We need a small four-wheeled scout rover, driven by radio, for our own inspection crews. They look after solar parks, substations and pipe galleries, and too much of their day goes on walking out to look at something. We'd build about 40 a year in our own workshop. Our depot people will mend them, so a dead drive should be swapped within an hour with hand tools.

It has to pass an 800 mm doorway, travel on a 1200 x 800 mm pallet and stay under 550 mm tall, not counting aerials. I'd like it to turn round in a 3 m aisle, keep 100 mm clear under the belly with its load on, and manage 1.3 m/s on the flat. It should climb a 25 degree bank and hold there with the power gone. It'll get bounced off kerbs, so don't build it delicate. Two people lift it into the van, so 40 kg at most, plus 5 kg of instruments on the deck. The driver needs to see all round without moving the vehicle, and also the ground right in front. If the radio drops out it must stop by itself, and there must be a stop button on the machine.

Our chargers and spares are for 25.9 V lithium packs, so stay with that. I want 600 W of drive and three hours of ordinary patrol on a charge. Crews hose everything down afterwards: IP65, please. Aim for a build cost of about 12,000 euros each. At this volume we'd never earn back a shelf of tooling, so keep that to almost nothing.

## Design

I size drives and structure at the limit: 40 kg plus 5 kg of load is 441 N, or 110 N a wheel. The bank asks for 45 x 9.81 x sin 25 = 187 N of pull. On a 300 mm tyre that is 187 x 0.15 / 4 = 7.0 N m a wheel, or 14 N m each if only the lower two grip. For kerbs I allow 500 N at any one tyre, about 4.5 times its standing load.

**Turning in a 3 m aisle**

The pallet and the doorway settle the footprint: a wheelbase of 704 mm and a track of 552 mm, so 1004 x 710 mm with the wheels straight. Skid steering is cheapest, but with a wheelbase longer than the track it drags the tyres sideways. Front steering at 25 degrees needs a circle of about 4.3 m. Steering all four wheels by the same 25 degrees brings it to about 2.7 m, so all four steer.

One motor in the body would need driveshafts that both steer and swing at every corner. With a motor in each hub, only a cable crosses those joints. The 600 W becomes four 150 W motors of 0.42 N m. A 36:1 planetary reducer gives 0.42 x 36 = 15 N m, about 12 after losses, at 95 rpm.

**What fits in a corner**

Motor and reducer sit inside a fixed hollow spindle, with the brake at its inner end, and the hub runs round the spindle on two 50 x 65 x 7 bearings, 30 mm apart. The tyre's middle lies 13.5 mm inboard of the nearer one, so 500 N upward puts 500 x 43.5 / 30 = 725 N on it. The same 500 N sideways at the tread puts 500 x 150 / 30 = 2.5 kN on each, against a rating of 6.1 kN. A spring-applied brake of 0.5 N m on the motor shaft holds 18 N m at the wheel, though the reducer between them is rated at 15.

The drive fills the hub, so the steering axis has to lie 104 mm inboard of the tyre's middle. That offset is the price of this layout. A braked tyre on the low side of the bank carries about 140 N and resists with 0.8 x 140 x 0.104 = 11.6 N m; the servo is rated at 12. That is close for an estimated grip, but its short peak of 18 N m would turn the tyre even at 18 / (140 x 0.104) = 1.2 instead of 0.8. A knock of 192 N at the tyre already makes 20 N m, so a tolerance ring on the upper kingpin slips there, below the 30 N m that the servo's gears bear. The angle encoder reads the lower kingpin, so it stays true after a slip. The kingpin bearings stand 79 mm apart. 500 N upward loads each with 500 x 104 / 79 = 660 N, and 500 N sideways at the ground loads the lower one with 500 x 189.5 / 79 = 1.2 kN.

**Four sprung arms under a low deck**

A rigid frame would lift a wheel on every stone, so each wheel gets its own arm, with 54 mm of travel. The front pivots lie only 44 mm below the deck and the arm itself takes 28 mm of that, which leaves no height for a spring above. Below the pivot, a rising wheel pulls the shock longer. I therefore use a drawbar shock, whose rod and tube squeeze the coil as the eyes part. At rest 36 N/mm x 4.8 mm = 173 N acts on a 42.6 mm lever and carries 32 N at the axle, 227 mm out, which matches the sprung weight. Rubber buffers end the swing both ways.

The tyre stands 139 mm outboard of the arm's middle, so 500 N twists the arm with 70 N m. An open channel is soft in twist. I mill the arm from 6061 plate, 56 x 22 mm, and close it with a doweled cover. I estimate about 80 MPa and 4 mm of sag at the tyre, still to be tested. The same 500 N drives the arm's heel onto its buffer with about 1.4 kN, so I estimate 7 kN on the pivot's outer bush, or 13 MPa over 25 x 21.5 mm.

**Body and head**

The tub holds the battery and electronics and carries all four arms. A casting needs a pattern, so it is laser-cut 5052 sheet, welded: 4 mm sides where pivots and shocks bolt on, a 2.5 mm floor and 2 mm end walls. The deck closes it over a foam gasket.

The height limit calls for a flat head on a short neck. It pans 170 degrees each way, and with a 120 degree lens that covers the full circle. A second camera looks down from the chin at the ground that the nose hides. The neck uses the same hub, seal and bearings as the wheels, so one turned part is made 200 times a year. A worm motor of 1.8 N m through 2.5:1 gives 4.5 N m before losses. Holding a 2 kg head, 63 mm off centre, on the bank, where the neck can lean 30.5 degrees, takes about 0.6.

The covers are PA12, laser-sintered. There are over a dozen shapes, and injection moulds for 40 sets a year would break the tooling limit. Sintering also allows undercuts and 2 mm walls without draft. Most round pieces are turned. Rim and drum are spun over mandrels, and the window band is drawn hot over a simple tool. The tyre alone gets a mould, since its tread pockets and studs can't be cut economically.

**Cables, building and mending**

One 8 mm cable a corner runs through the hollow pivot, whose 18.5 mm bore passes the connector, to a plug under the arm's cover. A slip ring feeds the head. The battery stands on a belly hatch and comes down with it.

The order is: weld the tub; fit pivots, shocks and arms; then electronics, deck and neck; then the corners, each built and tried on the bench; then panels, head, wheels and battery. To swap a drive, wheel, side panel and arm cover come off, one plug parts, and four M5 screws release the whole corner: nineteen screws in all.

**Check against the brief**

The changes asked for below at IP65 and at Stopping aren't in the model yet, and both hold up its release.

- Doorway and pallet: met. At full lock the wheels reach about 780 x 1110 mm, which leaves 10 mm a side in the doorway.
- Height: met, 498 mm looking ahead and 519 with the arms hanging. The neck leans forward, so a head turned back stands higher: about 522, and 543 with the arms hanging, against 550.
- Belly: met standing, and with all four arms at full bump as long as the tyres keep their shape. The lowest screw heads clear 137 mm empty and about 127 loaded. With 41 mm of rise at the axle they would clear 96 at full bump and miss by 4 mm, so the heel's window ends the rise at 33 mm: 137 - 33 = 104 mm. The side panels' front corners hang 2 mm lower, at 102. How much of the 2 mm to spare the tyres and buffers squash away is still to be measured. The knuckles beside the wheels clear only 81 mm.
- Aisle: met, 2.7 m.
- Speed: met by gearing, 1.49 m/s.
- Bank: met on torque, 7.0 N m against 12. With two wheels gripping, 14 N m needs the 15 N m peak, for a short time only. The brakes hold 18 N m, but the reducers limit that to 15. Grip is to be tested.
- Mass: to be weighed. The design figure is 30 kg, but my tally of estimates comes nearer 34.5.
- Load: met for low, narrow instruments only. 5 kg can be lashed to the deck's loop rails. Lashings alone give an instrument no fixed place, so four closed M4 threads stand round the rails on each side, 114 x 44 mm apart, for a plate on spacers. The head sweeps 60 mm above the deck. The rails stand 24 mm high, which leaves 36 over them, and the strip on each side of the neck is 73 mm wide. Whether that is room enough is for the buyer to say.
- View: met all round by range of pan and lens. How much ground the chin camera sees past the walls of its scoop is to be tested.
- 25.9 V and 600 W: met, the 600 W at the motor shafts.
- Three hours: to be tested. 518 Wh at about 125 W suggests four.
- IP65: aimed at for tub and drives, to be tested. Missed at the head, which only sheds rain and must not be hosed. Its board, radio, cameras and sound bar must each be sealed to IP65, with their plugs, and their heat then worked out.
- Stopping: a watchdog and a button both drop the brakes' supply; to be tested. Missed for people beside a moving rover: the button is low on the rear wall, so only the radio stops it then. One more, in series, must go on each side panel, with a sealed plug because the panel comes off for a drive swap. Still to be worked out are contacts that stand the hose behind the panel, a sealed way for the lead into the tub, and a panel stiff enough to be struck. People beside the rover then needn't step into its way; their reach past the turning wheels, which settles the button's place, is still to be tried.
- Drive swap within an hour: to be tested.
- Kerbs: to be tested.
- Tooling: kept to one tyre mould, the mandrels for rim and drum, and one forming tool for the window; not costed.
- Cost: not costed. The single mould, sintered covers, cut sheet and shared hub serve it.

Two more weak spots remain. If a full pack refuses braking energy on a long descent, the brake resistor heats the floor until a 70 °C cut-out stops the rover. Metal that hot burns the hands that lift the rover, so a sintered guard is glued under the floor ahead of the battery's hatch, with up to 3 mm of air behind its 2 mm skin. The floor's screws lie sunk in its holes, and it hangs no lower than the lowest screw heads. It also keeps heat in, so the cut-out trips sooner. How hot the guard gets, and the bare floor beside and behind the hatch, must be measured. Changing the battery means ten screws from below, so crews charge through the socket.

design.py (build123d, millimetres) builds the pieces and their assembly, and ends with product, the parts list, where each made piece names the folder of its shop programs. Its other words: bodies: what moves as one, the first standing still; joins: how the copies of a body hold; joints: a tree, each at 0 in the pose drawn; stops: copies that meet at the end of a range; loops: pins that close a linkage; couples: gears, screws, belts and cables; rolls: how it runs on the floor; springs: their two ends; cables: drawn only; order: each copy with the way it comes from, and how far; show: about six seconds of the product at work; along: threaded on before the wire is fixed; carries: the load of its use; yearly: how many are made in a year; spec: the ratings, loads, sizes and flows of such a product; drives: what moves each axis; tools: tool points with their payload. Part 1 of 5:

FILE: design.py
"""Four-wheeled scout rover: hub drives, steering at every corner, sprung arms and a panning sensor head."""
import math
from functools import cache

from build123d import *


# ---- Skeleton. The rover faces -x.
TYRE_R = 150
AXLE_X = 352  # half the wheelbase
KINGPIN_Y = 172
ARM_Y = 126  # inboard face of the arms
ARM_SLOPE = 18
KNUCKLE = (250, -35)  # the axle from the arm's pivot, along the beam and across it
ARM_DROOP, ARM_BUMP = -5.5, 8  # at full bump the belly still clears 100 mm
STEER_LOCK, STEER_USED = 26, 25  # at the stops, and as far as the controller goes
REAR_STEER = 22
WHEEL_SPIN = 2
PAN_LOCK = 170
NECK_AT = (-85, 0, 311)  # where the pan axis meets the deck; body and head are drawn from here
PITCH = 5.5  # nose down
EDGE = 0.4  # broken edges and lead-ins of turned pieces
WALL = 2  # sintered covers
GAP = 0.3  # round sintered covers
HUB_PRESS, PRESS, LIGHT_PRESS, SLIP = 0.04, 0.02, 0.014, 0.01  # interference of the hub's rings in warm aluminium, of pins and bushes, of small bearings; play in a sliding ring
TAP_DRILL = {3: 2.5, 4: 3.3, 5: 4.2, 6: 5}
THREAD_PITCH = {3: 0.5, 4: 0.7, 5: 0.8, 6: 1}
CLEAR = {3: 3.4, 4: 4.5, 5: 5.5, 6: 6.6}
CAP_THREAD, SHIELD_THREAD, CARRIER_THREAD, RING_THREAD, COVER_THREAD, RAIL_THREAD, GEAR_THREAD = 9, 6, 13.5, 8.5, 8, 7, 7.5  # depths of blind threads
PILOT, BOSS_D = 2.8, 9  # for the 3.5 mm screws that cut their thread in the covers

# ---- Wheel. In a corner's pieces z runs outboard from the kingpin, and y is up.
TYRE_MID, TYRE_W, TYRE_LIP_R = 104, 128, 131
BAND_W, BAND_H = 10, 1.8
TREAD = [(148.2, 5), (147.6, 38, 120), (144.5, 60, 6), (139.5, 64)]  # radius, distance from the middle
POCKETS, POCKET_W, POCKET_FROM, POCKET_DEEP, STUD, STUD_AT, STUD_R, STUD_RAMP = 20, 25, 24, 5, 7, 44, 144, 25
RIM_R, RIM_T, RIM_FACE, RIM_DISH, RIM_CONE_R, RIM_LIP = 137, 2, 163, 156, 122, (128, 78)
RIM_WINDOWS, RIM_WINDOW_D, RIM_WINDOW_R = 8, 58, 93
COVER_R, COVER_FACE, COVER_BEVEL, COVER_T, COVER_BOSS_T = 131.5, 183, 9, 2, 2.5
RECESSES, RECESS_FROM, RECESS_DEEP, RECESS_FALL, RECESS_W, RECESS_LEDGE = 4, 55, 14, 4, (22, 62), 2
CAP_D, CAP_T, CAP_HOLE, CAP_PCD = 48, 5, 9, 27
WHEEL_SCREWS, WHEEL_PCD, WHEEL_PILOT = 5, 81, 38
HUB_FROM, HUB_TO, HUB_D, HUB_FLANGE_D, HUB_FLANGE_T = 103, 158, 72, 92, 8
HUB_BEARING = (50, 65, 7)  # 6810 C3: bore, outside, width
HUB_BEARINGS_AT = (114, 144)
HUB_SEAL = (55, 68, 8)  # DIN 3760
HUB_SHOULDER_D = 61.5
HUB_GROOVE, PIVOT_GROOVE, CLIP_GROOVE = (47, 2.15), (23.9, 1.3), (6, 0.75)  # DIN 471 and DIN 6799: diameter, width

# ---- Wheel drive, all of it inside the ball, the drum and the wheel
SPINDLE_FROM, SPINDLE_TO, SPINDLE_PILOT, SPINDLE_FLANGE_D, SPINDLE_FLANGE_T = 46, 157, 76, 106, 5
SPINDLE_SCREWS, SPINDLE_PCD = 6, 96
SHIELD_AT, SHIELD_T, SHIELD_D, SHIELD_PCD, LEAD_HOLE, LEAD_R, LEAD_ANGLE = 61, 5, 70, 63, 6.8, 27, 36
STATOR_D, STATOR_L, STATOR_BORE, STATOR_END, WINDING_H = 50, 14, 35, 100, 4
ROTOR_BORE, AIR_GAP = 26, 0.6
MOTOR_BEARING = (8, 16, 5)  # 688
MOTOR_BEARINGS_AT = (64, 106)
SHAFT_FROM, SHAFT_TO, SHAFT_END_D, SHAFT_FLAT, SHAFT_PASSAGE = 36, 124, 6, 0.5, 13
BRAKE_D, BRAKE_L, BRAKE_PCD, BRAKE_FLANGE, BRAKE_KEY = 46, 27, 40, 2, (2, 8)
ENCODER_T = 4
REDUCER_AT, REDUCER_D, REDUCER_L, REDUCER_PCD, REDUCER_SHAFT, REDUCER_KEY, REDUCER_RATIO = 114, 42, 42, 28, 12, (4, 14), 36
REDUCER_KEY_AT, MOTOR_FLOAT = 166, 0.2
DRIVE_CAP_AT, DRIVE_CAP_T, DRIVE_CAP_R, DRIVE_CAP_RING, DRIVE_CAP_RING_AT, DRIVE_CAP_HOLE = 24, 2, 35.5, (66.5, 2), 49.3, 9
FLANGE_RING = (17, 1.5)

# ---- Ball joint and knuckle
DRUM_AT, DRUM_R, DRUM_L, DRUM_T = 50, 96, 60, 1
BALL_R, BALL_SKIRT, BALL_BORE_R, BALL_NECK_R, BALL_FLANGE_R, BALL_FLANGE_T, BALL_PILOT_AT = 57, -16, 49, 42, 70, 6, 44
KINGPIN_BEARING, KINGPIN_FLANGE = (12, 24, 6), (26.5, 1.5)  # F6901
BALL_CHANNEL_W, BALL_CHANNEL_R, BALL_CHANNEL_TO = 39, 6.5, 17  # its two ends are flat seats round the kingpins
KINGPIN_D, KINGPIN_TOP, KINGPIN_HEX, KINGPIN_TIP, KINGPIN_COLLAR, PULLER, PULLER_THREAD = 14, 55.5, 10, 22, 45.5, 5, 7
CLUTCH = (22, 24, 6)  # tolerance ring: shaft, bore, width. It slips at 20 N m, above the servo's 18 and below what its gears bear
MAGNET, STEER_ENCODER, ENCODER_LEAD = (6, 3), (23.9, 5), 3
CARRIER_W, CARRIER_H, CARRIER_EAR, CARRIER_BACK, CARRIER_BACK_T = 32, 82, 11, -42, 7
CARRIER_HOLES, SERVO_HOLES = (18, 71), (20, 40)
SERVO_W, SERVO_H, SERVO_NOSE, SERVO_NOSE_R = 40, 58, 14, 12
SERVO_PEGS, SERVO_PEG, LEAD_CLIP_AT = ((0, -20), (0, 20)), 4, (18, -25.6)
KNUCKLE_R, KNUCKLE_FACE, RIBS, FLUTE_R, FLUTE_DEEP = 69, 14, 30, 4.5, 1.5
RING_SCREWS, RING_SCREW_R, RING_SEAT = (72, 108, 252, 288), 64.5, 4
WIPER, WIPER_AT = (110.8, 120.8, 4), 8.5  # felt strip DIN 5419: bore, outside, width
KNUCKLE_CAP_R, KNUCKLE_CAP_H = 56, 5
CAP_LEGS, CAP_LEG_HOLE, CAP_NOTCH, DRAIN_AT, DRAIN_D = ((-26, -14), (26, -14)), 9, (26, 3), (0, -52), 4
PEG_BARB = 0.3
BLOCK_REACH, BLOCK_H, BLOCK_W, BLOCK_AT, BLOCK_RECESS = 99, 74, 31, -16.5, (62, 21, 4)
SENSOR, SENSOR_SUNK, SENSOR_SQUINT = (30, 13, 10), 7, 25  # it looks inboard across the track, past the tyre at full lock
SENSOR_HOLE = 11  # passes the sensor's plug across its corners

# ---- Arm and shock. In an arm x runs from the pivot along the beam.
ARM_T, ARM_H, ARM_WEB, ARM_RIM, ARM_BEVEL, CUP_R = 22, 56, 5, 3.5, 1.5, 59.5
SLOT_FROM, SLOT_TO, SLOT_AT, SLOT_W, SLOT_DEEP = 32, 172, 11.5, 15, 3.5
ARM_COVER_T, ARM_COVER_END, ARM_SKIN, PIVOT_WEB, CUP_RELIEF = 5, (175.5, 204.5), 2.2, 6, 5
ARM_BOSSES, ARM_BOSS_D = ((91, -12), (165, 12)), 10  # the second screw, down in the slot
ARM_DOWELS, DOWEL, DOWEL_UP = ((28, 18), (28, -18), (190, 18), (168, -17.5)), (6, 12), 3.5  # they pass the shear between arm and cover, so that the two twist as one box
ARM_HOLLOW, ARM_THROAT, CORNER_R = (34, 161), (-11, 6), 4.5
LAND_FROM, LAND_W = 36, 14  # the steering's stops
HEEL_CRANK, HEEL_T, HEEL_END, HEEL_HALF = 25, 8, 94, 31  # the arm reaches back past its pivot, round the buffer
BUFFER, BUFFER_R, BUFFER_FREE = (16, 34, 10), 70, (-3, 5.5)  # bore, outside, width; from the pivot; the swing that its window leaves free
LUG_R, LUG_THREAD = 10, 6
ARM_PLUG, ARM_PLUG_AT, SENSOR_PLUG, SENSOR_PLUG_AT = (60, 14, 11), (100, 9), (30, 7, 7), (122, -14)
PIVOT_BUSH, BUSH_FLANGE, PIVOT_RING, PIVOT_RING_ROOM, PIVOT_SHIM = (25, 28, 21.5), (35, 1.5), (24, 2), 2.6, 1
PIVOT_PLAY = 0.2  # off the journal: room for its coat, and for the plastic bushes, which close as they are pressed in and swell in the wet
PIVOT_BORE, PIVOT_FLANGE_D, PIVOT_FLANGE_T, PIVOT_PCD, PIVOT_SCREWS = 18.5, 52, 4, 39, 6  # the bore passes the arm's socket across its corners
HOUSING_D, HOUSING_PILOT, HOUSING_FLANGE_D, HOUSING_FLANGE_T, HOUSING_PCD = 34, 36, 57, 6, 49
SHOCK_TOP, SHOCK_L, SHOCK_SLOPE = (36, -65), 122, 26  # upper eye: out and up from the pivot
SHOCK_D, SHOCK_ROD, SHOCK_EYE, SHOCK_END = 15.8, 8, 8, 9
SPRING_D, SPRING_WIRE, SPRING_COILS, SPRING_FROM, SPRING_L, SPRING_FREE = 27, 4, 6, 28, 64, 68.8  # 36 N/mm: 170 N as drawn carries the empty rover; 420 N at full bump
COLLAR_T, SEAT_L, SHOCK_PIN, SHOCK_PIN_AT = 9, 13, 4, 96.5
DAMPER_BORE, DAMPER_END, PISTON_D, PISTON_AT, PISTON_L, PISTON_CLIP = 15, 49, 14.6, 37, 6, (12, 0.7)
GLAND_THREAD, GLAND_PITCH, GLAND_L, GLAND_D, GLAND_T, GLAND_FLATS = 16, 1, 6, 23, 2.5, 21
GLAND_RING, ROD_RING, ROD_RING_GROOVE, ROD_RINGS_AT = (17, 1.5), (8, 1.5), (10.4, 2), (22.5, 53)
WASHER_T, OVERTRAVEL = 1.6, 1  # ISO 7089 M6 under each shoulder
CHEEK_POST_L, CHEEK_T, CHEEK_POST, CHEEK_HOLE = 36, 4, (-20, -56), (47, -42)
CHEEK = [(-32, -66, 8), (38, -79, 10), (62, -56, 6), (59, -36, 4), (14, -22, 6), (-32, -44, 8)]
CHEEK_WINDOW = [(6, -66, 2), (24, -56, 2), (31, -42, 2), (14, -36, 2), (0, -54, 2)]

# ---- Body, from NECK_AT: x to the rear, z square to the deck
DECK_T, DECK_Y, DECK_FRONT, DECK_REAR, DECK_STEP = 2.5, 152, -119.5, 208, 104
GASKET_T, GASKET_FREE, GASKET_STOP_D = 2, 3, 6  # closed-cell foam, squeezed by a third
FRAME_T, FRAME_Y, FRAME_W, FRAME_FRONT = 4, 124, 18, -86
FRAME_SCREWS = [(x, s * y) for x, y in ((-73, 42), (-70, 111), (17, 111), (105, 111), (199, 111), (199, 40)) for s in (-1, 1)]
TUB_Y, SIDE_T, FLOOR_T, TUB_BEND, TUB_FLOOR, END_T = 119, 4, 2.5, 3, -165, 2
FRONT_WALL, REAR_WALL, REAR_SHOULDER, REAR_KNEE, REAR_RAKE = -76, 236, -44, -100, 38  # inner face, outer face
BULKHEAD_T = 2
BULKHEAD = [(150, 0, 3), (201, -38, 4), (200, -47, 10), (168, -88, 4), (154.5, -88, 3)]  # the wing ends above the tyre's sweep at full lock and droop
ARM_NOTCH = [(154.5, -17, 4), (122, -17, 4), (110, -58, 4), (110, -160, 1)]
ARCH, TOE = [(82, -160, 2), (61, -84, 6)], (138, -144)
BELLY_X, BELLY_OPENING, BELLY_LAP = 84, (138, 180), 14  # the battery's hatch
GUARD, GUARD_RIM, GUARD_HOLE = [(-83, -167), (-52, -170), (0, -170)], 4, 9  # its underside, level with the ground in front and no lower than the lowest screw heads
BROW_Y, BROW_BACK, BROW_DROP, BROW_SLOT = 74, -90, 7, (-9, -21)
BULKHEAD_SCREWS = [(s * y, z) for y, z in ((96, -24), (50, -66)) for s in (-1, 1)]
PANEL_Y, PANEL_TOP_Y, PANEL_CREASE, PANEL_IN = 224, 157, -35, 155
PANEL_REAR, PANEL_FRONT = ((187, 0), (183, -38), (125, -168)), ((-104, -50), (-61, -168))  # the front facet leans back from the tyre's sweep
GILLS, GILL_AT, GILL_PITCH, GILL_W, GILL_FOOT, GILL_RISE, GILL_RAKE, GILL_DEEP = 4, -70, 51, 23, -114, 5.5, 16, 7
PANEL_TOP_SCREWS, PANEL_FOOT_SCREWS = ((-92, 143), (78, 143)), ((-50, 109), (105, 109))
RAIL_D, RAIL_X, RAIL_SPAN, RAIL_H, RAIL_BEND, RAIL_YS = 7, -50, 90, 20, 10.5, (100, 134)

# ---- Neck
PEDESTAL_R, PEDESTAL_H, NOTCHES, NOTCH_W, NOTCH_Z = 76, 57, 9, 17, (31, 47)
PEDESTAL_SCREWS = [(68 * math.cos(math.radians(a)), 68 * math.sin(math.radians(a))) for a in (60, 135, 225, 300)]
BOOM_Y, BOOM_TOP, BOOM_SLOT = 79, ((0, 36), (160, 43)), ((18, 88), (15, 28))
BARREL_AT, BARRELS, BARREL_EYE_R = (163, -36), ((78, BOOM_Y), (71, 98), (59, 124)), 44  # radius and half length of each step
BOOM_PEGS, BOOM_PEG_HOLE = [(x, s * 66) for x in (100, 176) for s in (-1, 1)], 12
NECK_BORE, NECK_FOOT_BORE, NECK_FLANGE_D, NECK_FLANGE_AT, NECK_PCD, GEAR_PCD, DECK_HOLE = 42, 35, 78, 60, 66, 41, 53
GEAR_M, GEAR_TEETH, PINION_TEETH, GEAR_W, GEAR_TOP, GEAR_BORE, GEAR_RECESS, BACKLASH = 1.25, 75, 30, 8, -10, 26, 2, 0.15
PAN_MOTOR_X = GEAR_M * (GEAR_TEETH + PINION_TEETH) / 2
PAN_MOTOR_HOLES = [(PAN_MOTOR_X + x, y) for x in (-13, 35) for y in (-15, 15)]

# ---- Inside the tub
BATTERY, BATTERY_X, PAD, CRADLE_T, CRADLE_BAR = (100, 170, 77), 98, (50, 110, 10), 5, 4.4
POST_L, POSTS = 80, [(x, s * y) for x, y in ((-52, 58), (173, 80)) for s in (-1, 1)]
TRAY_T, TRAY = 2, [(-62, 68, 4), (-18, 68, 4), (-18, 104, 4), (180, 104, 4)]
BOARD_T, BOARD_LIFT, BOARD_EDGE, BOARD_CORNER, BOARD_HOLE = 1.6, 6, 4, 2, 3.2
CONTROLLER, CONTROLLERS_AT = (84, 56), [(x, s * 75) for x in (30, 118) for s in (-1, 1)]
POWER_BOARD, POWER_BOARD_X = (116, 90), 4
COMPUTER, COMPUTER_X = (86, 58), 122
CONTROLLER_PLUGS = {"supply": (-26, 22.5), "bus": (-4, 23), "servo": (23, 23), "phases": (-19, -19), "sense": (22, -23), "range": (37, 6), "brake": (37, -7)}
POWER_PLUGS = {"drive": (-49, 0), "logic": (-51, -24), "coil": (-51, 24), "stop": (53, 0), "computer": (53, -18.75), "pan": (53, 21.25), "head": (-4, 0), "encoder": (24, 0), "resistor": (-32, 0)}
POWER_OUTLETS, BUS_OUTLETS = [(x, s * 40) for x in (-36, 12) for s in (-1, 1)], [(x, s * 40) for x in (-14, 36) for s in (-1, 1)]
HEAD_PLUGS = {"neck": (0, 19), "sound": (-29, 1), "radio": (29, 0), "far camera": (-12, -19), "near camera": (12, -19)}
CONTACTOR_AT, RESISTOR_AT, FOOT_SPAN, LOGIC_FUSE_AT, DIODE_AT = (-24, -45), (-24, 45), 30, (3, 0), (172, 0)
CUT_OUT, CUT_OUT_AT = (20, 8, 4), (RESISTOR_AT[0], RESISTOR_AT[1] + 18)  # beside the brake resistor, bonded to the floor with heat-conducting epoxy for 150 C
FUSE_AT, CHARGE_FUSE_AT, BATTERY_PLUG_AT = [(31.5, y) for y in (54, -4, -66)]  # on the hatch, beside the battery
STOP_AT, STOP_HOLE = (0, -72), 22.3  # on the upright of the rear wall
SWITCH_AT, SWITCH_HOLE, SOCKET_AT, SOCKET_HOLE = (-45, 0), 44.5, (45, 0), 20.2  # on the rake below it
BREATHER_AT, BREATHER_D, BREATHER_L, BREATHER_HEAD, BREATHER_NUT, BREATHER_RING = (0, -36), 12, 8, (18, 6), (16, 4), (12, 1.5)  # membrane vent M12 x 1.5 in the front wall, sheltered by the fascia

# ---- Head, from NECK_AT. Levels: z, front, half width at the nose, half width, rear
HEAD_LEVELS = [(60, -296, 134, 144, 151), (63, -297, 145, 155, 160), (71, -297, 153, 163, 166), (87, -294, 157, 167, 169), (107, -288, 158, 168, 170), (130, -280, 155, 168, 170),
               (147, -273, 151, 167, 168), (154, -263, 146, 162, 164), (158.5, -240, 138, 152, 157), (161, -216, 132, 143, 150), (162, -202, 127, 136, 144)]
BELLY, CROWN, NOSE_R, TAIL_R = HEAD_LEVELS[0][0], HEAD_LEVELS[-1][0], 50, 18
HEAD_JOINT = -114  # the skin is sintered in two lengths and bonded here
CHIN_AT, CHIN_RISE, NOSE_SEAM = 89, 6, 148
MOUTH = [(HEAD_JOINT, CHIN_AT), (-103, 72), (-112, 66), (-119, 63), (-119, 55)]
TAIL_CUT = [(79, 55), (88, 90), (160, 112), (163, 140), (180, 140)]
VENTS, VENT_PITCH, VENT_W, VENT_X, VENT_DEEP = 5, 34, 15, (-261, -225), 6
DIMPLES, DIMPLE_X, DIMPLE_PITCH, DIMPLE_W, DIMPLE_Z = 3, -72, 58.5, 27, (80, 107)
SCOOP_X, SCOOP_Z, SCOOP_H = (-57, 84), 147, 15
GRILLE_AT, GRILLE_LEAN, GRILLE_W, GRILLE_H, GRILLE_T, GRILLE_HOLE, GRILLE_PITCH, GRILLE_SCREW_Y = (-296, 106), 21, (130, 110), 32, 11, 6, 15, 52
SOUND_BAR = (88, 14, 10)
CANOPY_SEAT, CANOPY_FRONT, CANOPY_REAR, CANOPY_Y, CANOPY_LEAN, CANOPY_T = 160, -196, 130, (124, 128, 117), 0.78, 1.8
ROOF = [(-215, 191.5), (70, 176.5), (128, 161.5)]  # top of the window band
LID_T, LID_FIELD_Y, LID_TAB_Y, LID_TAB_X, LID_TAB_DROP = 5, 76, 60, (-63, 54), 12
HATCH_X, HATCH_Y, HATCH_POSTS, HATCH_POST_L = (-30, 74), 44, ((0, -NECK_PCD / 2), (0, NECK_PCD / 2)), 100
MULLION_W, SILL_H, FRAME_END = 5, 4, 106
PLATE_AT, PLATE_T, PLATE, PLATE_X, PLATE_SCREWS = 68, 2.5, (160, 200), -10, [(x, s * 90) for x in (-80, 60) for s in (-1, 1)]
CHIN_SCREWS, TAIL_SCREWS = [(x, s * y) for x, y in ((-245, 108), (-135, 148)) for s in (-1, 1)], ((128, -125), (128, 125))
CAMERA_AT, CAMERA, LENS, CAMERA_HOLES = (-150, -45), (24, 28, 20), (14, 9), ((0, -9), (0, 9))
CHIN_LENS_X, CHIN_LENS_IN, CHIN_LENS_DIP, CHIN_SCOOP = -232, 4, 45, (36, 40)  # the near camera looks down from a scoop in the chin, at the ground that the nose hides
HEAD_BOARD, HEAD_BOARD_AT, RADIO, RADIO_AT = (70, 50), (-10, -70), (70, 44, 14), (-10, 70)
ANTENNA_AT, ANTENNA_Y, ANTENNA_RAKE, ANTENNA_HOLE = (154, 161), 41, 13, 6.5
ANTENNA_L = 220

# ---- Worked out
FLAT = (Align.CENTER, Align.CENTER, Align.MIN)
BODY = Pos(*NECK_AT) * Rot(0, -PITCH, 0)
REACH, DROP, _ = Vector(*KNUCKLE).rotate(Axis.Z, -ARM_SLOPE)  # the axle from the pivot
SHOCK_FOOT = Vector(*SHOCK_TOP) + Vector(SHOCK_L, 0).rotate(Axis.Z, -SHOCK_SLOPE)
LUG = SHOCK_FOOT.rotate(Axis.Z, ARM_SLOPE)  # the lower eye on the arm
SHOCK_ENDS = [SHOCK_FOOT.rotate(Axis.Z, a) - Vector(*SHOCK_TOP) for a in (ARM_DROOP, ARM_BUMP)]  # from eye to eye
STROKE, SHOCK_SWING = [v.length - SHOCK_L for v in SHOCK_ENDS], [math.degrees(math.atan2(v.Y, v.X)) + SHOCK_SLOPE for v in SHOCK_ENDS]
ARM_AT = ARM_Y - KINGPIN_Y
TYRE_OUT = TYRE_MID + TYRE_W / 2
HUB_JOURNAL, HUB_SEAT = HUB_BEARING[0] - SLIP, HUB_BEARING[1] - HUB_PRESS  # the outer rings turn under the load, so they are the tight ones
MOTOR_JOURNAL, MOTOR_SEAT = MOTOR_BEARING[0] + LIGHT_PRESS / 2, MOTOR_BEARING[1]
KINGPIN_JOURNAL, KINGPIN_BORE = KINGPIN_BEARING[0] - 2 * SLIP, KINGPIN_BEARING[1] - LIGHT_PRESS
BOSS_END = COVER_FACE - CAP_T - COVER_BOSS_T  # where the cover lies on the drive flange
CIRCLIP_AT = HUB_BEARINGS_AT[1] + HUB_BEARING[2]
TUB_TOP = -DECK_T - GASKET_T - FRAME_T
TUB_IN, FLOOR = TUB_Y - SIDE_T, TUB_FLOOR + FLOOR_T
EYE_Y = TUB_Y + WASHER_T  # inboard face of the shocks' eyes
SHOCK_Y, CHEEK_Y = EYE_Y + SHOCK_EYE, EYE_Y + CHEEK_POST_L
LUG_T = round(ARM_Y + ARM_T - SHOCK_Y - SHOCK_EYE - WASHER_T, 1)
TRAY_AT, BELLY_TOP = FLOOR + POST_L, TUB_FLOOR - GASKET_T


def on_tub(end, out, up):
    """A place given from an arm's pivot, as x and z of the body; end is -1 in front and 1 behind."""
    place = (BODY.inverse() * Pos(end * (AXLE_X - REACH + out), 0, TYRE_R - DROP + up)).position
    return place.X, place.Z


def ring_of(diameter, count, first=0, centre=(0, 0)):
    return [(centre[0] + diameter / 2 * math.cos(a), centre[1] + diameter / 2 * math.sin(a)) for a in (math.radians(first + 360 * k / count) for k in range(count))]


def grid_of(size, centre=(0, 0), inset=0):
    return [(centre[0] + i * (size[0] / 2 - inset), centre[1] + j * (size[1] / 2 - inset)) for i in (-1, 1) for j in (-1, 1)]


def both_sides(half):
    """An outline from the corners of its half at +x."""
    return [*half, *[(-p[0], *p[1:]) for p in half[::-1]]]


def both_flanks(half):
    """An outline from the corners of its half at +y."""
    return [*half, *[(p[0], -p[1], *p[2:]) for p in half[::-1]]]


def outline(corners):
    """A sketch from corners (x, y) or (x, y, radius)."""
    with BuildSketch() as sketch:
        Polygon(*[p[:2] for p in corners], align=None)
        for x, y, radius in (p for p in corners if len(p) > 2 and p[2]):
            fillet(sketch.vertices().sort_by_distance((x, y, 0))[0], radius)
    return sketch.sketch


def section(corners, edge=EDGE):
    """Half the section of a turned piece from corners (r, z), with its square outside corners broken."""
    sense = sum(a[0] * b[1] - a[1] * b[0] for a, b in zip(corners, corners[1:] + corners[:1]))
    broken = []
    for before, here, after in zip(corners[-1:] + corners[:-1], corners, corners[1:] + corners[:1]):
        a, b = Vector(*before[:2]) - Vector(*here[:2]), Vector(*after[:2]) - Vector(*here[:2])
        if edge and len(here) == 2 and here[0] and b.cross(a).Z * sense > 0 and abs(a.dot(b)) < 1e-6 and min(a.length, b.length) > 2.4 * edge:
            broken += [tuple(Vector(*here) + way.normalized() * edge)[:2] for way in (a, b)]
        else:
            broken.append(here)
    return Plane.XZ * outline(broken)


def strip(path, thickness):
    """The corners of a sheet's section: the path with its radii is one face, and the metal lies to its left."""
    other = []
    for k, p in enumerate(path):
        ways = [(Vector(*b[:2]) - Vector(*a[:2])).normalized() for a, b in zip(path[max(k - 1, 0):k + 1], path[max(k - 1, 0) + 1:k + 2])]
        left = sum((w.rotate(Axis.Z, 90) for w in ways), Vector()).normalized()
        q = Vector(*p[:2]) + left * thickness / left.dot(ways[0].rotate(Axis.Z, 90))
        other.append((q.X, q.Y, p[2] - math.copysign(thickness, ways[0].cross(ways[1]).Z)) if len(p) > 2 else (q.X, q.Y))
    return [*path, *other[::-1]]


def across(corners, y0, y1, mode=Mode.ADD):
    """Extrudes an outline in x and z from y0 to y1."""
    return extrude(Plane.XZ.offset(-y0) * outline(corners), amount=y1 - y0, dir=(0, 1, 0), mode=mode)


def along(corners, x0, x1, mode=Mode.ADD):
    """Extrudes an outline in y and z from x0 to x1."""
    return extrude(Plane.YZ.offset(x0) * outline(corners), amount=x1 - x0, dir=(1, 0, 0), mode=mode)


def block(xs, ys, zs, mode=Mode.ADD):
    with Locations((min(xs), min(ys), min(zs))):
        return Box(*(abs(b - a) for a, b in (xs, ys, zs)), align=Align.MIN, mode=mode)


def rods(places, diameter, z0, z1, plane=Plane.XY, mode=Mode.ADD):
    with Locations(*[plane.location * Pos(x, y, min(z0, z1)) for x, y in places]):
        Cylinder(diameter / 2, abs(z1 - z0), align=FLAT, mode=mode)


def holes(places, diameter, z0, z1, plane=Plane.XY):
    rods(places, diameter, z0, z1, plane, Mode.SUBTRACT)


def tapped(places, size, z0, z1, plane=Plane.XY):
    """Blind threads from z0 to z1, drilled three pitches deeper."""
    holes(places, size, z0, z1, plane)
    holes(places, TAP_DRILL[size], z0, z1 + math.copysign(3 * THREAD_PITCH[size], z1 - z0), plane)


def sleeve(bore, outside, z0, z1, edge=EDGE):
    with BuildPart() as part:
        revolve(section([(bore / 2, z0), (outside / 2, z0), (outside / 2, z1), (bore / 2, z1)], edge), Axis.Z)
    return part.part


def plate(corners, thickness, *drilled):
    """A flat piece; drilled: places and their diameter."""
    with BuildPart() as part:
        extrude(outline(corners), thickness, dir=(0, 0, 1))
        for places, diameter in drilled:
            holes(places, diameter, 0, thickness)
    return part.part


def rounded_box(size, radius, centre=(0, 0)):
    a, b, c, d = grid_of(size, centre)
    return [(*p, radius) for p in (a, c, d, b)]


CENTRE = [(0, 0)]
UPRIGHT = Plane((0, 0, 0), x_dir=(1, 0, 0), z_dir=(0, 1, 0))  # along a corner's kingpin
CROSSWISE = Plane.XZ  # x and z of the body, toward -y


# ======== Wheel
def tread(lower=0):
    half = [(p[0] - lower, p[1], *p[2:]) for p in TREAD]
    return [(r, TYRE_MID - t, *rest) for r, t, *rest in half[::-1]], [(r, TYRE_MID + t, *rest) for r, t, *rest in half]


def make_tyre():
    inboard, outboard = tread()
    band = [(TYRE_R, TYRE_MID + s * (BAND_W / 2 - BAND_H / 2), 1) for s in (-1, 1)]
    seat = RIM_DISH + RIM_T
    with BuildPart() as pocket:  # opens to the shoulder. Its stud is a wedge, whose ramp slips out of the mould once the core is drawn
        floor = [(TYRE_R, POCKET_FROM - 4), (TREAD[0][0] - POCKET_DEEP, POCKET_FROM + 2), (TREAD[-1][0] + 0.3, TYRE_W / 2 - 12), (TREAD[-1][0] + 0.3, TYRE_W / 2), (TYRE_R, TYRE_W / 2)]
        across(floor, -POCKET_W / 2, POCKET_W / 2)
        across([(RIM_R, STUD_AT - (STUD_R - RIM_R) / math.tan(math.radians(STUD_RAMP))), (STUD_R, STUD_AT), (STUD_R, STUD_AT + STUD / 2), (RIM_R, STUD_AT + STUD / 2)], -STUD / 2, STUD / 2, Mode.SUBTRACT)
    with BuildPart() as tyre:
        revolve(section([(RIM_R, TYRE_MID - TYRE_W / 2), *inboard, *band, *outboard, (RIM_CONE_R, TYRE_OUT), (RIM_CONE_R, seat), (RIM_R, seat, 8)], 0), Axis.Z)
        holes(CENTRE, 2 * TYRE_LIP_R, TYRE_MID, TYRE_OUT)
        with Locations(*[Pos(0, 0, TYRE_MID) * Rot(0, 0, 360 * k / POCKETS) * Rot(flip, 0, 0) for k in range(POCKETS) for flip in (0, 180)]):
            add(pocket.part, mode=Mode.SUBTRACT)
    return tyre.part


RIM_INSIDE = [(WHEEL_PILOT / 2 + 0.1, RIM_FACE), (HUB_FLANGE_D / 2 + 2, RIM_FACE, 20), (RIM_CONE_R, RIM_DISH, 20), (RIM_R - RIM_T, RIM_DISH, 6), (RIM_R - RIM_T, RIM_LIP[1] + 5, 5), RIM_LIP]
WHEEL_HOLES = ring_of(WHEEL_PCD, WHEEL_SCREWS, 90)
CAP_HOLES = ring_of(CAP_PCD, 4)


def make_rim():
    """Its dish is a flat cone, which takes the tyre's side load."""
    with BuildPart() as rim:
        revolve(section(strip(RIM_INSIDE, RIM_T), 0), Axis.Z)
        holes(WHEEL_HOLES, CLEAR[5], RIM_DISH, TYRE_OUT)
        holes(ring_of(2 * RIM_WINDOW_R, RIM_WINDOWS), RIM_WINDOW_D, RIM_DISH - 1, TYRE_OUT)
    return rim.part


def recess(grow):
    """Steep walls, a narrow ledge at their foot, and a floor that falls toward the rim."""
    def level(plane, inset):
        tip, wide = RECESS_W[0] / 2 - inset + grow, RECESS_W[1] / 2 + 2 - inset + grow
        return plane * outline(both_flanks([(RECESS_FROM + 1.5 * inset - grow, tip, tip * 0.7), (COVER_R + 8, wide)]))
    floor = Plane((0, 0, COVER_FACE - RECESS_DEEP - grow + RECESS_FROM * math.tan(math.radians(RECESS_FALL)))).rotated((0, RECESS_FALL, 0))
    with BuildPart() as scoop:
        loft([level(floor.offset(RECESS_LEDGE * (grow == 0)), 2), level(Plane.XY.offset(COVER_FACE + 0.5), 0)], ruled=True)
        if not grow:
            extrude(level(floor, 2 + RECESS_LEDGE), RECESS_LEDGE + 1, dir=floor.z_dir)
    return scoop.part


def make_wheel_cover():
    def dish(inset, low):
        r, face = COVER_R - inset, COVER_FACE - inset
        return section([(0, low), (r, low), (r, face - COVER_BEVEL + 0.4 * inset, 3), (r - COVER_BEVEL + 0.4 * inset, face, 4), (0, face)], 0)
    with BuildPart() as room:
        revolve(dish(COVER_T, RIM_DISH), Axis.Z)
        with PolarLocations(0, RECESSES):
            add(recess(COVER_T), mode=Mode.SUBTRACT)
        holes(CENTRE, CAP_D + 2 * WALL, BOSS_END, COVER_FACE)
    with BuildPart() as cover:
        revolve(dish(0, RIM_DISH + 1), Axis.Z)
        add(room.part, mode=Mode.SUBTRACT)
        with PolarLocations(0, RECESSES):
            add(recess(0), mode=Mode.SUBTRACT)
        add(sleeve(2 * (COVER_R - COVER_T) - 1, 2 * TYRE_R, RIM_DISH, TYRE_OUT + GAP, 0), mode=Mode.SUBTRACT)  # clears the tyre's lip
        holes(CENTRE, CAP_D + 2 * GAP, COVER_FACE - CAP_T, COVER_FACE)
        holes(CAP_HOLES, CLEAR[4], BOSS_END, COVER_FACE)
        add(sleeve(FLANGE_RING[0] - 0.2, FLANGE_RING[0] + 3.8, BOSS_END, BOSS_END + 1.15, 0), mode=Mode.SUBTRACT)  # an O-ring closes the drive flange's bore
    return cover.part


CAP_SEAT = 2  # metal under the heads of its screws


def make_centre_cap():
    with BuildPart() as cap:
        revolve(section([(0, 0), (CAP_D / 2, 0), (CAP_D / 2, CAP_T), (0, CAP_T)], 0.8), Axis.Z)
        holes(CAP_HOLES, CLEAR[4], 0, CAP_T)
        holes(CAP_HOLES, CAP_HOLE, CAP_SEAT, CAP_T)
    return cap.part


def make_hub():
    """Runs round the spindle."""
    seat, seal, step = HUB_SEAT / 2, HUB_SEAL[1] / 2, HUB_SHOULDER_D / 2
    under, seal_end = HUB_TO - HUB_FLANGE_T, HUB_FROM + HUB_SEAL[2]
    with BuildPart() as hub:
        revolve(section([(seal, HUB_FROM), (HUB_D / 2, HUB_FROM), (HUB_D / 2, under), (HUB_FLANGE_D / 2, under), (HUB_FLANGE_D / 2, HUB_TO), (seat, HUB_TO),
                         (seat, HUB_BEARINGS_AT[0]), (step, HUB_BEARINGS_AT[0]), (step, seal_end), (seal, seal_end)]), Axis.Z)
        holes(WHEEL_HOLES, 5, under, HUB_TO)
    return hub.part


def make_hub_spacer():
    return sleeve(HUB_SHOULDER_D, HUB_SEAT - 0.1, HUB_BEARINGS_AT[0] + HUB_BEARING[2], HUB_BEARINGS_AT[1])


def make_spindle_spacer():
    return sleeve(HUB_BEARING[0] + 0.1, HUB_BEARING[0] + 4, HUB_BEARINGS_AT[0] + HUB_BEARING[2], HUB_BEARINGS_AT[1])  # between the inner rings


KEYWAY_TO = REDUCER_SHAFT / 2 + 1.8  # DIN 6885


def make_drive_flange():
    """Keyed to the reducer."""
    spigot, bore = HUB_SEAT / 2 - 0.025, REDUCER_SHAFT / 2
    with BuildPart() as flange:
        revolve(section([(HUB_SHOULDER_D / 2, CIRCLIP_AT), (spigot, CIRCLIP_AT), (spigot, HUB_TO), (HUB_FLANGE_D / 2, HUB_TO), (HUB_FLANGE_D / 2, RIM_FACE), (WHEEL_PILOT / 2, RIM_FACE),
                         (WHEEL_PILOT / 2, BOSS_END), (bore, BOSS_END), (bore, HUB_TO), (HUB_SHOULDER_D / 2, HUB_TO)]), Axis.Z)
        holes(WHEEL_HOLES, CLEAR[5], HUB_TO, RIM_FACE)
        tapped(CAP_HOLES, 4, BOSS_END, BOSS_END - CAP_THREAD)
        block((0, KEYWAY_TO), (-REDUCER_KEY[0] / 2, REDUCER_KEY[0] / 2), (HUB_TO, BOSS_END), Mode.SUBTRACT)
    return flange.part


# ======== Wheel drive
SPINDLE_HOLES = ring_of(SPINDLE_PCD, SPINDLE_SCREWS)
SHIELD_HOLES = ring_of(SHIELD_PCD, 3, 90)
BRAKE_HOLES = ring_of(BRAKE_PCD, 3, 90)
REDUCER_HOLES = ring_of(REDUCER_PCD, 4, 45)
LEAD_HOLES = [ring_of(2 * LEAD_R, 1, a)[0] for a in (180 - LEAD_ANGLE, LEAD_ANGLE)]  # the cable takes the one on the arm's side


def circlip_groove(shaft, groove, width, z0, way=1):
    """DIN 471: corners of a groove whose near flank stands at z0."""
    return [(shaft / 2, z0, 0), (groove / 2, z0), (groove / 2, z0 + way * width), (shaft / 2, z0 + way * width, 0)]


def make_spindle():
    """Motor and reducer lie inside it, the hub's bearings and seal run on it."""
    face, step, journal, track = DRUM_AT + DRUM_T, SHIELD_AT + SHIELD_T, HUB_JOURNAL / 2, HUB_SEAL[0] / 2
    pilot, wall, seat = SPINDLE_PILOT / 2 - 0.025, MOTOR_BEARINGS_AT[1], MOTOR_SEAT / 2
    bore, winding = STATOR_D / 2 + 0.025, STATOR_D / 2 - 1.2
    with BuildPart() as spindle:
        revolve(section([(SHIELD_D / 2, SPINDLE_FROM), (pilot, SPINDLE_FROM), (pilot, face), (SPINDLE_FLANGE_D / 2, face), (SPINDLE_FLANGE_D / 2, face + SPINDLE_FLANGE_T),
                         (SPINDLE_PILOT / 2, face + SPINDLE_FLANGE_T), (SPINDLE_PILOT / 2, step + 4), (SHIELD_D / 2, step + 10), (track, step + 10), (track, HUB_BEARINGS_AT[0]), (journal, HUB_BEARINGS_AT[0]),
                         *circlip_groove(HUB_JOURNAL, *HUB_GROOVE, CIRCLIP_AT), (journal, SPINDLE_TO), (REDUCER_D / 2 + 0.025, SPINDLE_TO), (REDUCER_D / 2 + 0.025, REDUCER_AT),
                         (SHAFT_PASSAGE / 2, REDUCER_AT), (SHAFT_PASSAGE / 2, wall + MOTOR_BEARING[2]), (seat, wall + MOTOR_BEARING[2]), (seat, wall), (winding, wall), (winding, STATOR_END),
                         (bore, STATOR_END), (bore, step + 7), (bore + 4, step), (SHIELD_D / 2, step)]), Axis.Z)
        holes(SPINDLE_HOLES, CLEAR[4], face, face + SPINDLE_FLANGE_T)
        holes(REDUCER_HOLES, CLEAR[3], wall, REDUCER_AT)
        tapped(SHIELD_HOLES, 3, step, step + SHIELD_THREAD)
    return spindle.part


def make_end_shield():
    """Holds the motor's inboard bearing, and the brake on its back."""
    seat, floor, top = MOTOR_SEAT / 2, MOTOR_BEARINGS_AT[0] - MOTOR_FLOAT, MOTOR_BEARINGS_AT[0] + MOTOR_BEARING[2]
    with BuildPart() as shield:
        revolve(section([(SHAFT_PASSAGE / 2, SHIELD_AT), (SHIELD_D / 2 - 0.025, SHIELD_AT), (SHIELD_D / 2 - 0.025, SHIELD_AT + SHIELD_T), (seat + 3, SHIELD_AT + SHIELD_T), (seat + 3, top), (seat, top),
                         (seat, floor), (SHAFT_PASSAGE / 2, floor)]), Axis.Z)
        holes(SHIELD_HOLES, CLEAR[3], SHIELD_AT, top)
        holes(BRAKE_HOLES, 3, SHIELD_AT, top)
        holes(LEAD_HOLES, LEAD_HOLE, SHIELD_AT, top)
    return shield.part


BRAKE_KEY_AT, BRAKE_KEY_DEEP, SHAFT_END_R = SHIELD_AT - BRAKE_FLANGE - BRAKE_KEY[1] / 2, 1.2, SHAFT_END_D / 2 - 0.01
ROTOR_FROM, ROTOR_TO = STATOR_END - STATOR_L - 2, STATOR_END + 2


def make_motor_shaft():
    """Keyed to the brake's hub."""
    end, journal, collar, seat = SHAFT_END_R, MOTOR_JOURNAL / 2, 5.2, ROTOR_BORE / 2 - 0.015
    back, front, width = *MOTOR_BEARINGS_AT, MOTOR_BEARING[2]
    with BuildPart() as shaft:
        revolve(section([(0, SHAFT_FROM), (end, SHAFT_FROM), (end, back - 1), (journal, back - 1), (journal, back + width), (collar, back + width), (collar, ROTOR_FROM - 2), (seat + 1, ROTOR_FROM - 2),
                         (seat + 1, ROTOR_FROM), (seat, ROTOR_FROM), (seat, ROTOR_TO - 4), (collar, ROTOR_TO - 4), (collar, front), (journal, front), (journal, front + width + 1), (end, front + width + 1),
                         (end, SHAFT_TO), (0, SHAFT_TO)], 0.3), Axis.Z)
        block((-end, end), (end - SHAFT_FLAT, end), (REDUCER_AT, SHAFT_TO), Mode.SUBTRACT)
        with BuildSketch(UPRIGHT.offset(end - BRAKE_KEY_DEEP)):
            with Locations((0, -BRAKE_KEY_AT)):
                SlotOverall(BRAKE_KEY[1], BRAKE_KEY[0], rotation=90)
        extrude(amount=2, mode=Mode.SUBTRACT)
    return shaft.part


def make_drive_cap():
    """Shuts motor, brake and encoder into the spindle."""
    spigot, root, flange, bore = SHIELD_D / 2 - 0.15, SHIELD_D / 2 - 0.8 * DRIVE_CAP_RING[1], SPINDLE_PILOT / 2 - GAP, SHIELD_PCD / 2
    low, high, inner = DRIVE_CAP_RING_AT - 1.3, DRIVE_CAP_RING_AT + 1.3, DRIVE_CAP_R - DRIVE_CAP_T
    with BuildPart() as cap:
        revolve(section([(0, DRIVE_CAP_AT), (DRIVE_CAP_R, DRIVE_CAP_AT, 2), (DRIVE_CAP_R, BALL_PILOT_AT), (flange, BALL_PILOT_AT), (flange, SPINDLE_FROM), (spigot, SPINDLE_FROM), (spigot, low), (root, low), (root, high),
                         (spigot, high), (spigot, high + 1.5), (spigot - 0.7, high + 2.5), (bore, high + 2.5), (bore, BALL_PILOT_AT), (inner, BALL_PILOT_AT - 3), (inner, DRIVE_CAP_AT + DRIVE_CAP_T),
                         (0, DRIVE_CAP_AT + DRIVE_CAP_T)], 0), Axis.Z)
        holes(LEAD_HOLES[1:], DRIVE_CAP_HOLE, DRIVE_CAP_AT, DRIVE_CAP_AT + DRIVE_CAP_T)
    return cap.part


DRUM_INSIDE = [(SPINDLE_PILOT / 2 + 0.1, DRUM_AT + DRUM_T), (DRUM_R - DRUM_T, DRUM_AT + DRUM_T, 9), (DRUM_R - DRUM_T, DRUM_AT + DRUM_L)]


def make_drum():
    with BuildPart() as drum:
        revolve(section(strip(DRUM_INSIDE[::-1], DRUM_T), 0), Axis.Z)
        holes(SPINDLE_HOLES, CLEAR[4], DRUM_AT, DRUM_AT + DRUM_T)
    return drum.part


# ======== Steering
SKIRT_R, LOCK = math.sqrt(BALL_R ** 2 - BALL_SKIRT ** 2), math.radians(STEER_LOCK)
LAND_AT = BALL_SKIRT * math.cos(LOCK) - SKIRT_R * math.sin(LOCK) - ARM_AT  # at full lock the skirt's coned end lies flat on a land of this height in the arm


def ball_channel():
    return outline(rounded_box((BALL_CHANNEL_W, 2 * BALL_BORE_R), BALL_CHANNEL_R))


def make_ball():
    back, bore, lip = DRUM_AT - BALL_FLANGE_T, SPINDLE_PILOT / 2, DRIVE_CAP_R + 0.5
    skirt = lambda r: (r, BALL_SKIRT + (r - SKIRT_R) * math.tan(LOCK))
    edge = skirt(BALL_BORE_R + 3.2)
    with BuildPart() as ball:
        with BuildSketch(Plane.XZ) as half:
            Circle(BALL_R)
            add(outline([(0, 0), (BALL_NECK_R, 0), (BALL_NECK_R, back), (SPINDLE_PCD / 2 + 6, back), (BALL_FLANGE_R, DRUM_AT - 2), (BALL_FLANGE_R, DRUM_AT), (0, DRUM_AT)]))
            add(outline([edge, (BALL_BORE_R + 2.5, edge[1]), (BALL_BORE_R, BALL_SKIRT + 7), (BALL_BORE_R, 21), (41, 35), (lip, BALL_PILOT_AT - 3), (lip, BALL_PILOT_AT), (bore, BALL_PILOT_AT),
                         (bore, DRUM_AT - EDGE), (bore + EDGE, DRUM_AT), (DRUM_R, DRUM_AT), skirt(DRUM_R)]), mode=Mode.INTERSECT)
            fillet(half.vertices().filter_by_position(Axis.X, BALL_NECK_R - 0.1, BALL_NECK_R + 0.1), 2)
        revolve(axis=Axis.Z)
        extrude(Plane.XY.offset(BALL_CHANNEL_TO) * ball_channel(), BALL_R, dir=(0, 0, -1), mode=Mode.SUBTRACT)
        holes(SPINDLE_HOLES, 4, back, DRUM_AT)
        holes(CENTRE, KINGPIN_D, -BALL_R, 0, UPRIGHT)
        holes(CENTRE, CLUTCH[1], 0, BALL_R, UPRIGHT)
    return ball.part


KINGPIN_SEAT = CARRIER_H / 2 + KINGPIN_FLANGE[1]  # its shoulder lies on the bearing
KINGPIN_FOOT, LOWER_FOOT = KINGPIN_SEAT - KINGPIN_BEARING[2] - 1, KINGPIN_SEAT - KINGPIN_BEARING[2] + 0.5
KINGPIN_HEX_TO, MAGNET_SEAT = KINGPIN_FOOT - 3, MAGNET[0] + 0.1
KINGPIN_SHOULDER = [(KINGPIN_JOURNAL / 2, KINGPIN_SEAT), (KINGPIN_D / 2, KINGPIN_SEAT)]


def make_lower_kingpin():
    """Pressed in from inside the ball, which bears up against its collar."""
    collar, shank, seat = CLUTCH[0] / 2, (KINGPIN_D + PRESS) / 2, MAGNET_SEAT / 2
    with BuildPart() as pin:
        revolve(section([(seat, LOWER_FOOT, 0), (KINGPIN_JOURNAL / 2, LOWER_FOOT), *KINGPIN_SHOULDER, (KINGPIN_D / 2, KINGPIN_COLLAR), (collar, KINGPIN_COLLAR), (collar, BALL_BORE_R), (shank, BALL_BORE_R),
                         (shank, KINGPIN_TOP), (0, KINGPIN_TOP), (0, LOWER_FOOT + MAGNET[1]), (seat, LOWER_FOOT + MAGNET[1])]), Axis.Z)
    return pin.part

def make_upper_kingpin():
    """Its hexagon takes the servo's torque, and its head gives it to the ball through the slip clutch. A puller draws it by its thread."""
    tip, head = 5.7, CLUTCH[0] / 2  # the hexagon's corners are turned off
    with BuildPart() as pin:
        revolve(section([(0, KINGPIN_TIP), (tip - 1, KINGPIN_TIP), (tip, KINGPIN_TIP + 1), (tip, KINGPIN_FOOT - 0.5), (KINGPIN_JOURNAL / 2, KINGPIN_FOOT), *KINGPIN_SHOULDER, (KINGPIN_D / 2, BALL_BORE_R - 1),
                         (head - 0.5, BALL_BORE_R - 1), (head, BALL_BORE_R), (head, KINGPIN_TOP), (0, KINGPIN_TOP)]), Axis.Z)
        with BuildSketch(Plane.XY.offset(KINGPIN_TIP)):
            Circle(KINGPIN_D)
            RegularPolygon(KINGPIN_HEX / 2, 6, major_radius=False, mode=Mode.SUBTRACT)
        extrude(amount=KINGPIN_HEX_TO - KINGPIN_TIP, mode=Mode.SUBTRACT)
        tapped(CENTRE, PULLER, KINGPIN_TOP, KINGPIN_TOP - PULLER_THREAD)
    return pin.part


SERVO_BACK = CARRIER_BACK + CARRIER_BACK_T
SERVO_SEAT, SERVO_HEAD_HOLE = CARRIER_BACK + 4.2, 8  # under the heads of the servo's screws
ENCODER_AT = CARRIER_EAR - CARRIER_H / 2  # the steering encoder lies flush in the lower ear
ENCODER_LEAD_AT = (ENCODER_AT - STEER_ENCODER[1] / 2, 0)


def carrier_gap():
    """Between the ears, in y and z."""
    return both_sides([(CARRIER_H / 2 - CARRIER_EAR, SERVO_BACK, 6.5), (CARRIER_H / 2 - CARRIER_EAR, CARRIER_W)])


def make_carrier():
    """Stands on the knuckle's floor and reaches into the ball."""
    with BuildPart() as carrier:
        block((-CARRIER_W / 2, CARRIER_W / 2), (-CARRIER_H / 2, CARRIER_H / 2), (CARRIER_BACK, 0))
        rods(CENTRE, CARRIER_W, -CARRIER_H / 2, CARRIER_H / 2, UPRIGHT)
        along(carrier_gap(), -CARRIER_W, CARRIER_W, Mode.SUBTRACT)
        holes(CENTRE, KINGPIN_BORE, -CARRIER_H / 2, CARRIER_H / 2, UPRIGHT)
        tapped(grid_of(CARRIER_HOLES), 5, CARRIER_BACK, CARRIER_BACK + CARRIER_THREAD)
        holes(grid_of(SERVO_HOLES), CLEAR[4], CARRIER_BACK, SERVO_BACK)
        holes(grid_of(SERVO_HOLES), SERVO_HEAD_HOLE, CARRIER_BACK, SERVO_SEAT)
        holes(SERVO_PEGS, SERVO_PEG, CARRIER_BACK, SERVO_BACK)
        holes([ENCODER_LEAD_AT], ENCODER_LEAD, -CARRIER_W, CARRIER_W, Plane.YZ)
        for way in (1, -1):  # lead-ins for the bearings
            with Locations(UPRIGHT.location * Rot(90 - 90 * way, 0, 0) * Pos(0, 0, CARRIER_H / 2 - 0.3)):
                Cone(KINGPIN_BORE / 2, KINGPIN_BORE / 2 + 0.3, 0.3, align=FLAT, mode=Mode.SUBTRACT)
    return carrier.part


def ribbed_disc():
    with BuildSketch() as disc:
        Circle(KNUCKLE_R)
        with PolarLocations(KNUCKLE_R + FLUTE_R - FLUTE_DEEP, RIBS, start_angle=180 / RIBS):
            Circle(FLUTE_R, mode=Mode.SUBTRACT)
    return disc.sketch


RING_HOLES = [tuple(Vector(RING_SCREW_R, 0).rotate(Axis.Z, a))[:2] for a in RING_SCREWS]
RING_AT = ARM_AT + ARM_T
SENSOR_FACE = Plane((BLOCK_REACH - SENSOR_SUNK, 0, BLOCK_AT), x_dir=(0, 1, 0), z_dir=Vector(1, 0, 0).rotate(Axis.Y, SENSOR_SQUINT))
SENSOR_BACK = SENSOR_FACE.offset(-SENSOR[2]).origin


def knuckle_ring(sensor):
    bore, wall, groove, low, high = BALL_R + 0.6, KNUCKLE_R - 3, WIPER[1] / 2, WIPER_AT, WIPER_AT + WIPER[2]  # the oiled felt is glued in; it keeps mud out, not water
    with BuildPart() as room:
        revolve(section([(0, RING_AT - 2), (bore, RING_AT - 2), (bore, RING_AT + 1.5), (wall, RING_AT + 2.5), (wall, low - 3), (bore, low - 1.5), (bore, low), (groove, low), (groove, high), (bore, high),
                         (bore, KNUCKLE_FACE), (0, KNUCKLE_FACE)], 0), Axis.Z)
        holes(RING_HOLES, 8.5, RING_AT, low - 1)
    with BuildPart() as ring:
        extrude(Plane.XY.offset(RING_AT) * ribbed_disc(), KNUCKLE_FACE - RING_AT)
        rods(CENTRE, 2 * (CUP_R - GAP), RING_AT - 2, RING_AT)  # spigot in the arm's cup
        if sensor:
            with BuildPart(mode=Mode.PRIVATE) as nose:
                along(rounded_box((BLOCK_H, BLOCK_W), 5, (0, BLOCK_AT)), KNUCKLE_R - 13, BLOCK_REACH)
                fillet(nose.faces().sort_by(Axis.X)[-1].edges(), 1.5)
                holes(CENTRE, 2 * (KNUCKLE_R + GAP), ARM_AT, RING_AT)
            add(nose.part)
            along(rounded_box(BLOCK_RECESS[:2], 2, (0, BLOCK_AT)), BLOCK_REACH - BLOCK_RECESS[2], BLOCK_REACH, Mode.SUBTRACT)
            extrude(SENSOR_FACE.offset(-SENSOR[2]) * outline(rounded_box([v + GAP for v in SENSOR[:2]], 2)), SENSOR[2] + SENSOR_SUNK, dir=SENSOR_FACE.z_dir, mode=Mode.SUBTRACT)
            along(rounded_box((BLOCK_H - 10, 17), 3, (0, SENSOR_BACK.Z)), BALL_R - 2, SENSOR_BACK.X - 5, Mode.SUBTRACT)
            holes([(0, SENSOR_BACK.Z)], SENSOR_HOLE, 0, SENSOR_BACK.X + 3, Plane.YZ)
        add(room.part, mode=Mode.SUBTRACT)
        holes(RING_HOLES, CLEAR[3], RING_AT, KNUCKLE_FACE)
        holes(RING_HOLES, 6, RING_SEAT, KNUCKLE_FACE)
    return ring.part


def make_front_knuckle_ring():
    return knuckle_ring(True)


def make_rear_knuckle_ring():
    return knuckle_ring(False)


SOCKET_LIP = 1


def peg_profile(hole, grip, spare=0.0):
    """From the neck to the tip of a peg whose rubber socket sits in a wall from z = 0 to grip. Both ramps let go by hand."""
    neck = 0.25 * hole
    return [(neck, -SOCKET_LIP), (neck, grip + 0.8), (neck + PEG_BARB, grip + 1.6), (neck + PEG_BARB, grip + 3), (neck - 0.8, grip + 5.5 + spare), (0, grip + 5.5 + spare)]


def peg(hole, grip):
    with BuildPart() as part:
        revolve(section([(0, -4), (0.5 * hole, -4), (0.5 * hole, -3), *peg_profile(hole, grip)], 0), Axis.Z)
    return part.part


def make_knuckle_cap():
    """Hides the carrier's screws, and pulls off by hand."""
    top = -KNUCKLE_CAP_H
    with BuildPart() as cap:
        revolve(section([(0, top), (KNUCKLE_CAP_R, top, 2), (KNUCKLE_CAP_R, 0), (KNUCKLE_CAP_R - 2, 0), (KNUCKLE_CAP_R - 2, top + 1.8), (0, top + 1.8)], 0), Axis.Z)
        block((-CAP_NOTCH[0] / 2, CAP_NOTCH[0] / 2), (-KNUCKLE_CAP_R, DRAIN_AT[1] + 4), (-CAP_NOTCH[1], 0), Mode.SUBTRACT)  # drain, and a hold for two fingers
        with Locations(*CAP_LEGS):
            add(peg(CAP_LEG_HOLE, ARM_WEB))
    return cap.part


# ======== Arm
CUP = Pos(*KNUCKLE) * Rot(0, 0, ARM_SLOPE)  # the knuckle's level axes on the arm
in_cup = lambda places: [tuple((CUP * Pos(x, y)).position)[:2] for x, y in places]
PIVOT_HOLES = ring_of(PIVOT_PCD, PIVOT_SCREWS, 30)
ARM_COVER_AT, ARM_IN = ARM_T - ARM_COVER_T, ARM_H / 2 - ARM_RIM
DOWEL_AT, DOWEL_SEAT, DOWEL_HOLE = ARM_COVER_AT + DOWEL_UP - DOWEL[1], DOWEL[0] - LIGHT_PRESS, DOWEL[0] + 0.05
HEEL_ANGLE, BUFFER_ARC = 180 + HEEL_CRANK, BUFFER_FREE[1] - BUFFER_FREE[0]
BUFFER_AT = Vector(BUFFER_R, 0).rotate(Axis.Z, HEEL_ANGLE + sum(BUFFER_FREE) / 2 - ARM_SLOPE)  # out and up from the pivot
BEVEL_FROM, BEVEL_TO, BEVEL_OFF = 0, 205, 1  # the cutter's point runs so far outside the top edge


@cache
def arm_outline(lug, heel):
    half = ARM_H / 2
    with BuildSketch() as shape:
        if heel:
            knee, ends = half * math.tan(math.radians(HEEL_CRANK / 2)), [Vector(HEEL_END, s * HEEL_HALF).rotate(Axis.Z, HEEL_ANGLE) for s in (-1, 1)]
            add(outline([(KNUCKLE[0], half), (-knee, half, half), *[(v.X, v.Y, HEEL_END - BUFFER_R) for v in ends], (knee, -half, half), (KNUCKLE[0], -half)]))
        else:
            Circle(half)
            Rectangle(KNUCKLE[0], ARM_H, align=(Align.MIN, Align.CENTER))
        with Locations(KNUCKLE):
            Circle(KNUCKLE_R)
        if lug:
            add(outline([(LUG.X - LUG_R + 1, LUG.Y + LUG_R + 1, LUG_R), (LUG.X - LUG_R - 1, LUG.Y - LUG_R + 2, LUG_R), (LUG.X + 44, LUG.Y - 22), (LUG.X + 44, LUG.Y + 18)]))
        corners = [v for v in shape.vertices() if abs((Vector(v) - Vector(*KNUCKLE)).length - KNUCKLE_R) < 0.01 and v.X < KNUCKLE[0]]
        fillet(corners, 6)
        with Locations(*[CUP * Rot(0, 0, a) * Pos(KNUCKLE_R + FLUTE_R - FLUTE_DEEP, 0) for a in range(-114, 80, 360 // RIBS)]):
            Circle(FLUTE_R, mode=Mode.SUBTRACT)
    return shape.sketch


def buffer_window():
    with BuildSketch() as window:
        SlotArc(CenterArc((0, 0), BUFFER_R, HEEL_ANGLE - BUFFER_ARC / 2, BUFFER_ARC), BUFFER[1] + 2)
    return window.sketch


@cache
def arm_pocket(clear=0.0):
    """The cover's seat."""
    half, (low, high) = ARM_IN - clear, ARM_COVER_END
    with BuildSketch() as pocket:
        Circle(half)
        add(outline([(0, -half), (low - clear, -half, CORNER_R), (high - 2 * clear, half, CORNER_R), (0, half)]))
    return pocket.sketch


@cache
def arm_cup(lands):
    """The knuckle's hollow with its relieved far wall, and the throat that brings the cables."""
    with BuildSketch() as cup:
        Circle(CUP_R)
        SlotArc(CenterArc((0, 0), CUP_R - CUP_RELIEF, -60, 120), 4 * CUP_RELIEF)
        if lands:
            for s in (-1, 1):
                add(outline(rounded_box((2 * LAND_FROM, LAND_W), 3, (2 * s * LAND_FROM, 0))), mode=Mode.SUBTRACT)
            fillet([v for v in cup.vertices() if abs(abs(v.Y) - LAND_W / 2) < 0.01 and abs(v.X) > CUP_R - 2], CORNER_R)
    with BuildSketch() as hollow:
        add(CUP * cup.sketch)
        add(outline([(x, ARM_THROAT[k]) for x, k in ((ARM_HOLLOW[1] - 10, 0), (KNUCKLE[0] - 35, 0), (KNUCKLE[0] - 35, 1), (ARM_HOLLOW[1] - 10, 1))]))
        fillet([v for v in hollow.vertices() if min(abs(v.Y - y) for y in ARM_THROAT) < 0.01 and ARM_HOLLOW[1] < v.X < KNUCKLE[0]], 3)
    return hollow.sketch


def arm_channel():
    """The beam's hollow between the dowels, round the first screw's boss."""
    (x0, x1), (x, y), boss = ARM_HOLLOW, ARM_BOSSES[0], ARM_BOSS_D / 2
    return outline([(*p, CORNER_R) for p in ((x0, -ARM_IN), (x - boss, -ARM_IN), (x - boss, y + boss), (x + boss, y + boss), (x + boss, -ARM_IN), (x1, -ARM_IN), (x1, ARM_IN), (x0, ARM_IN))])
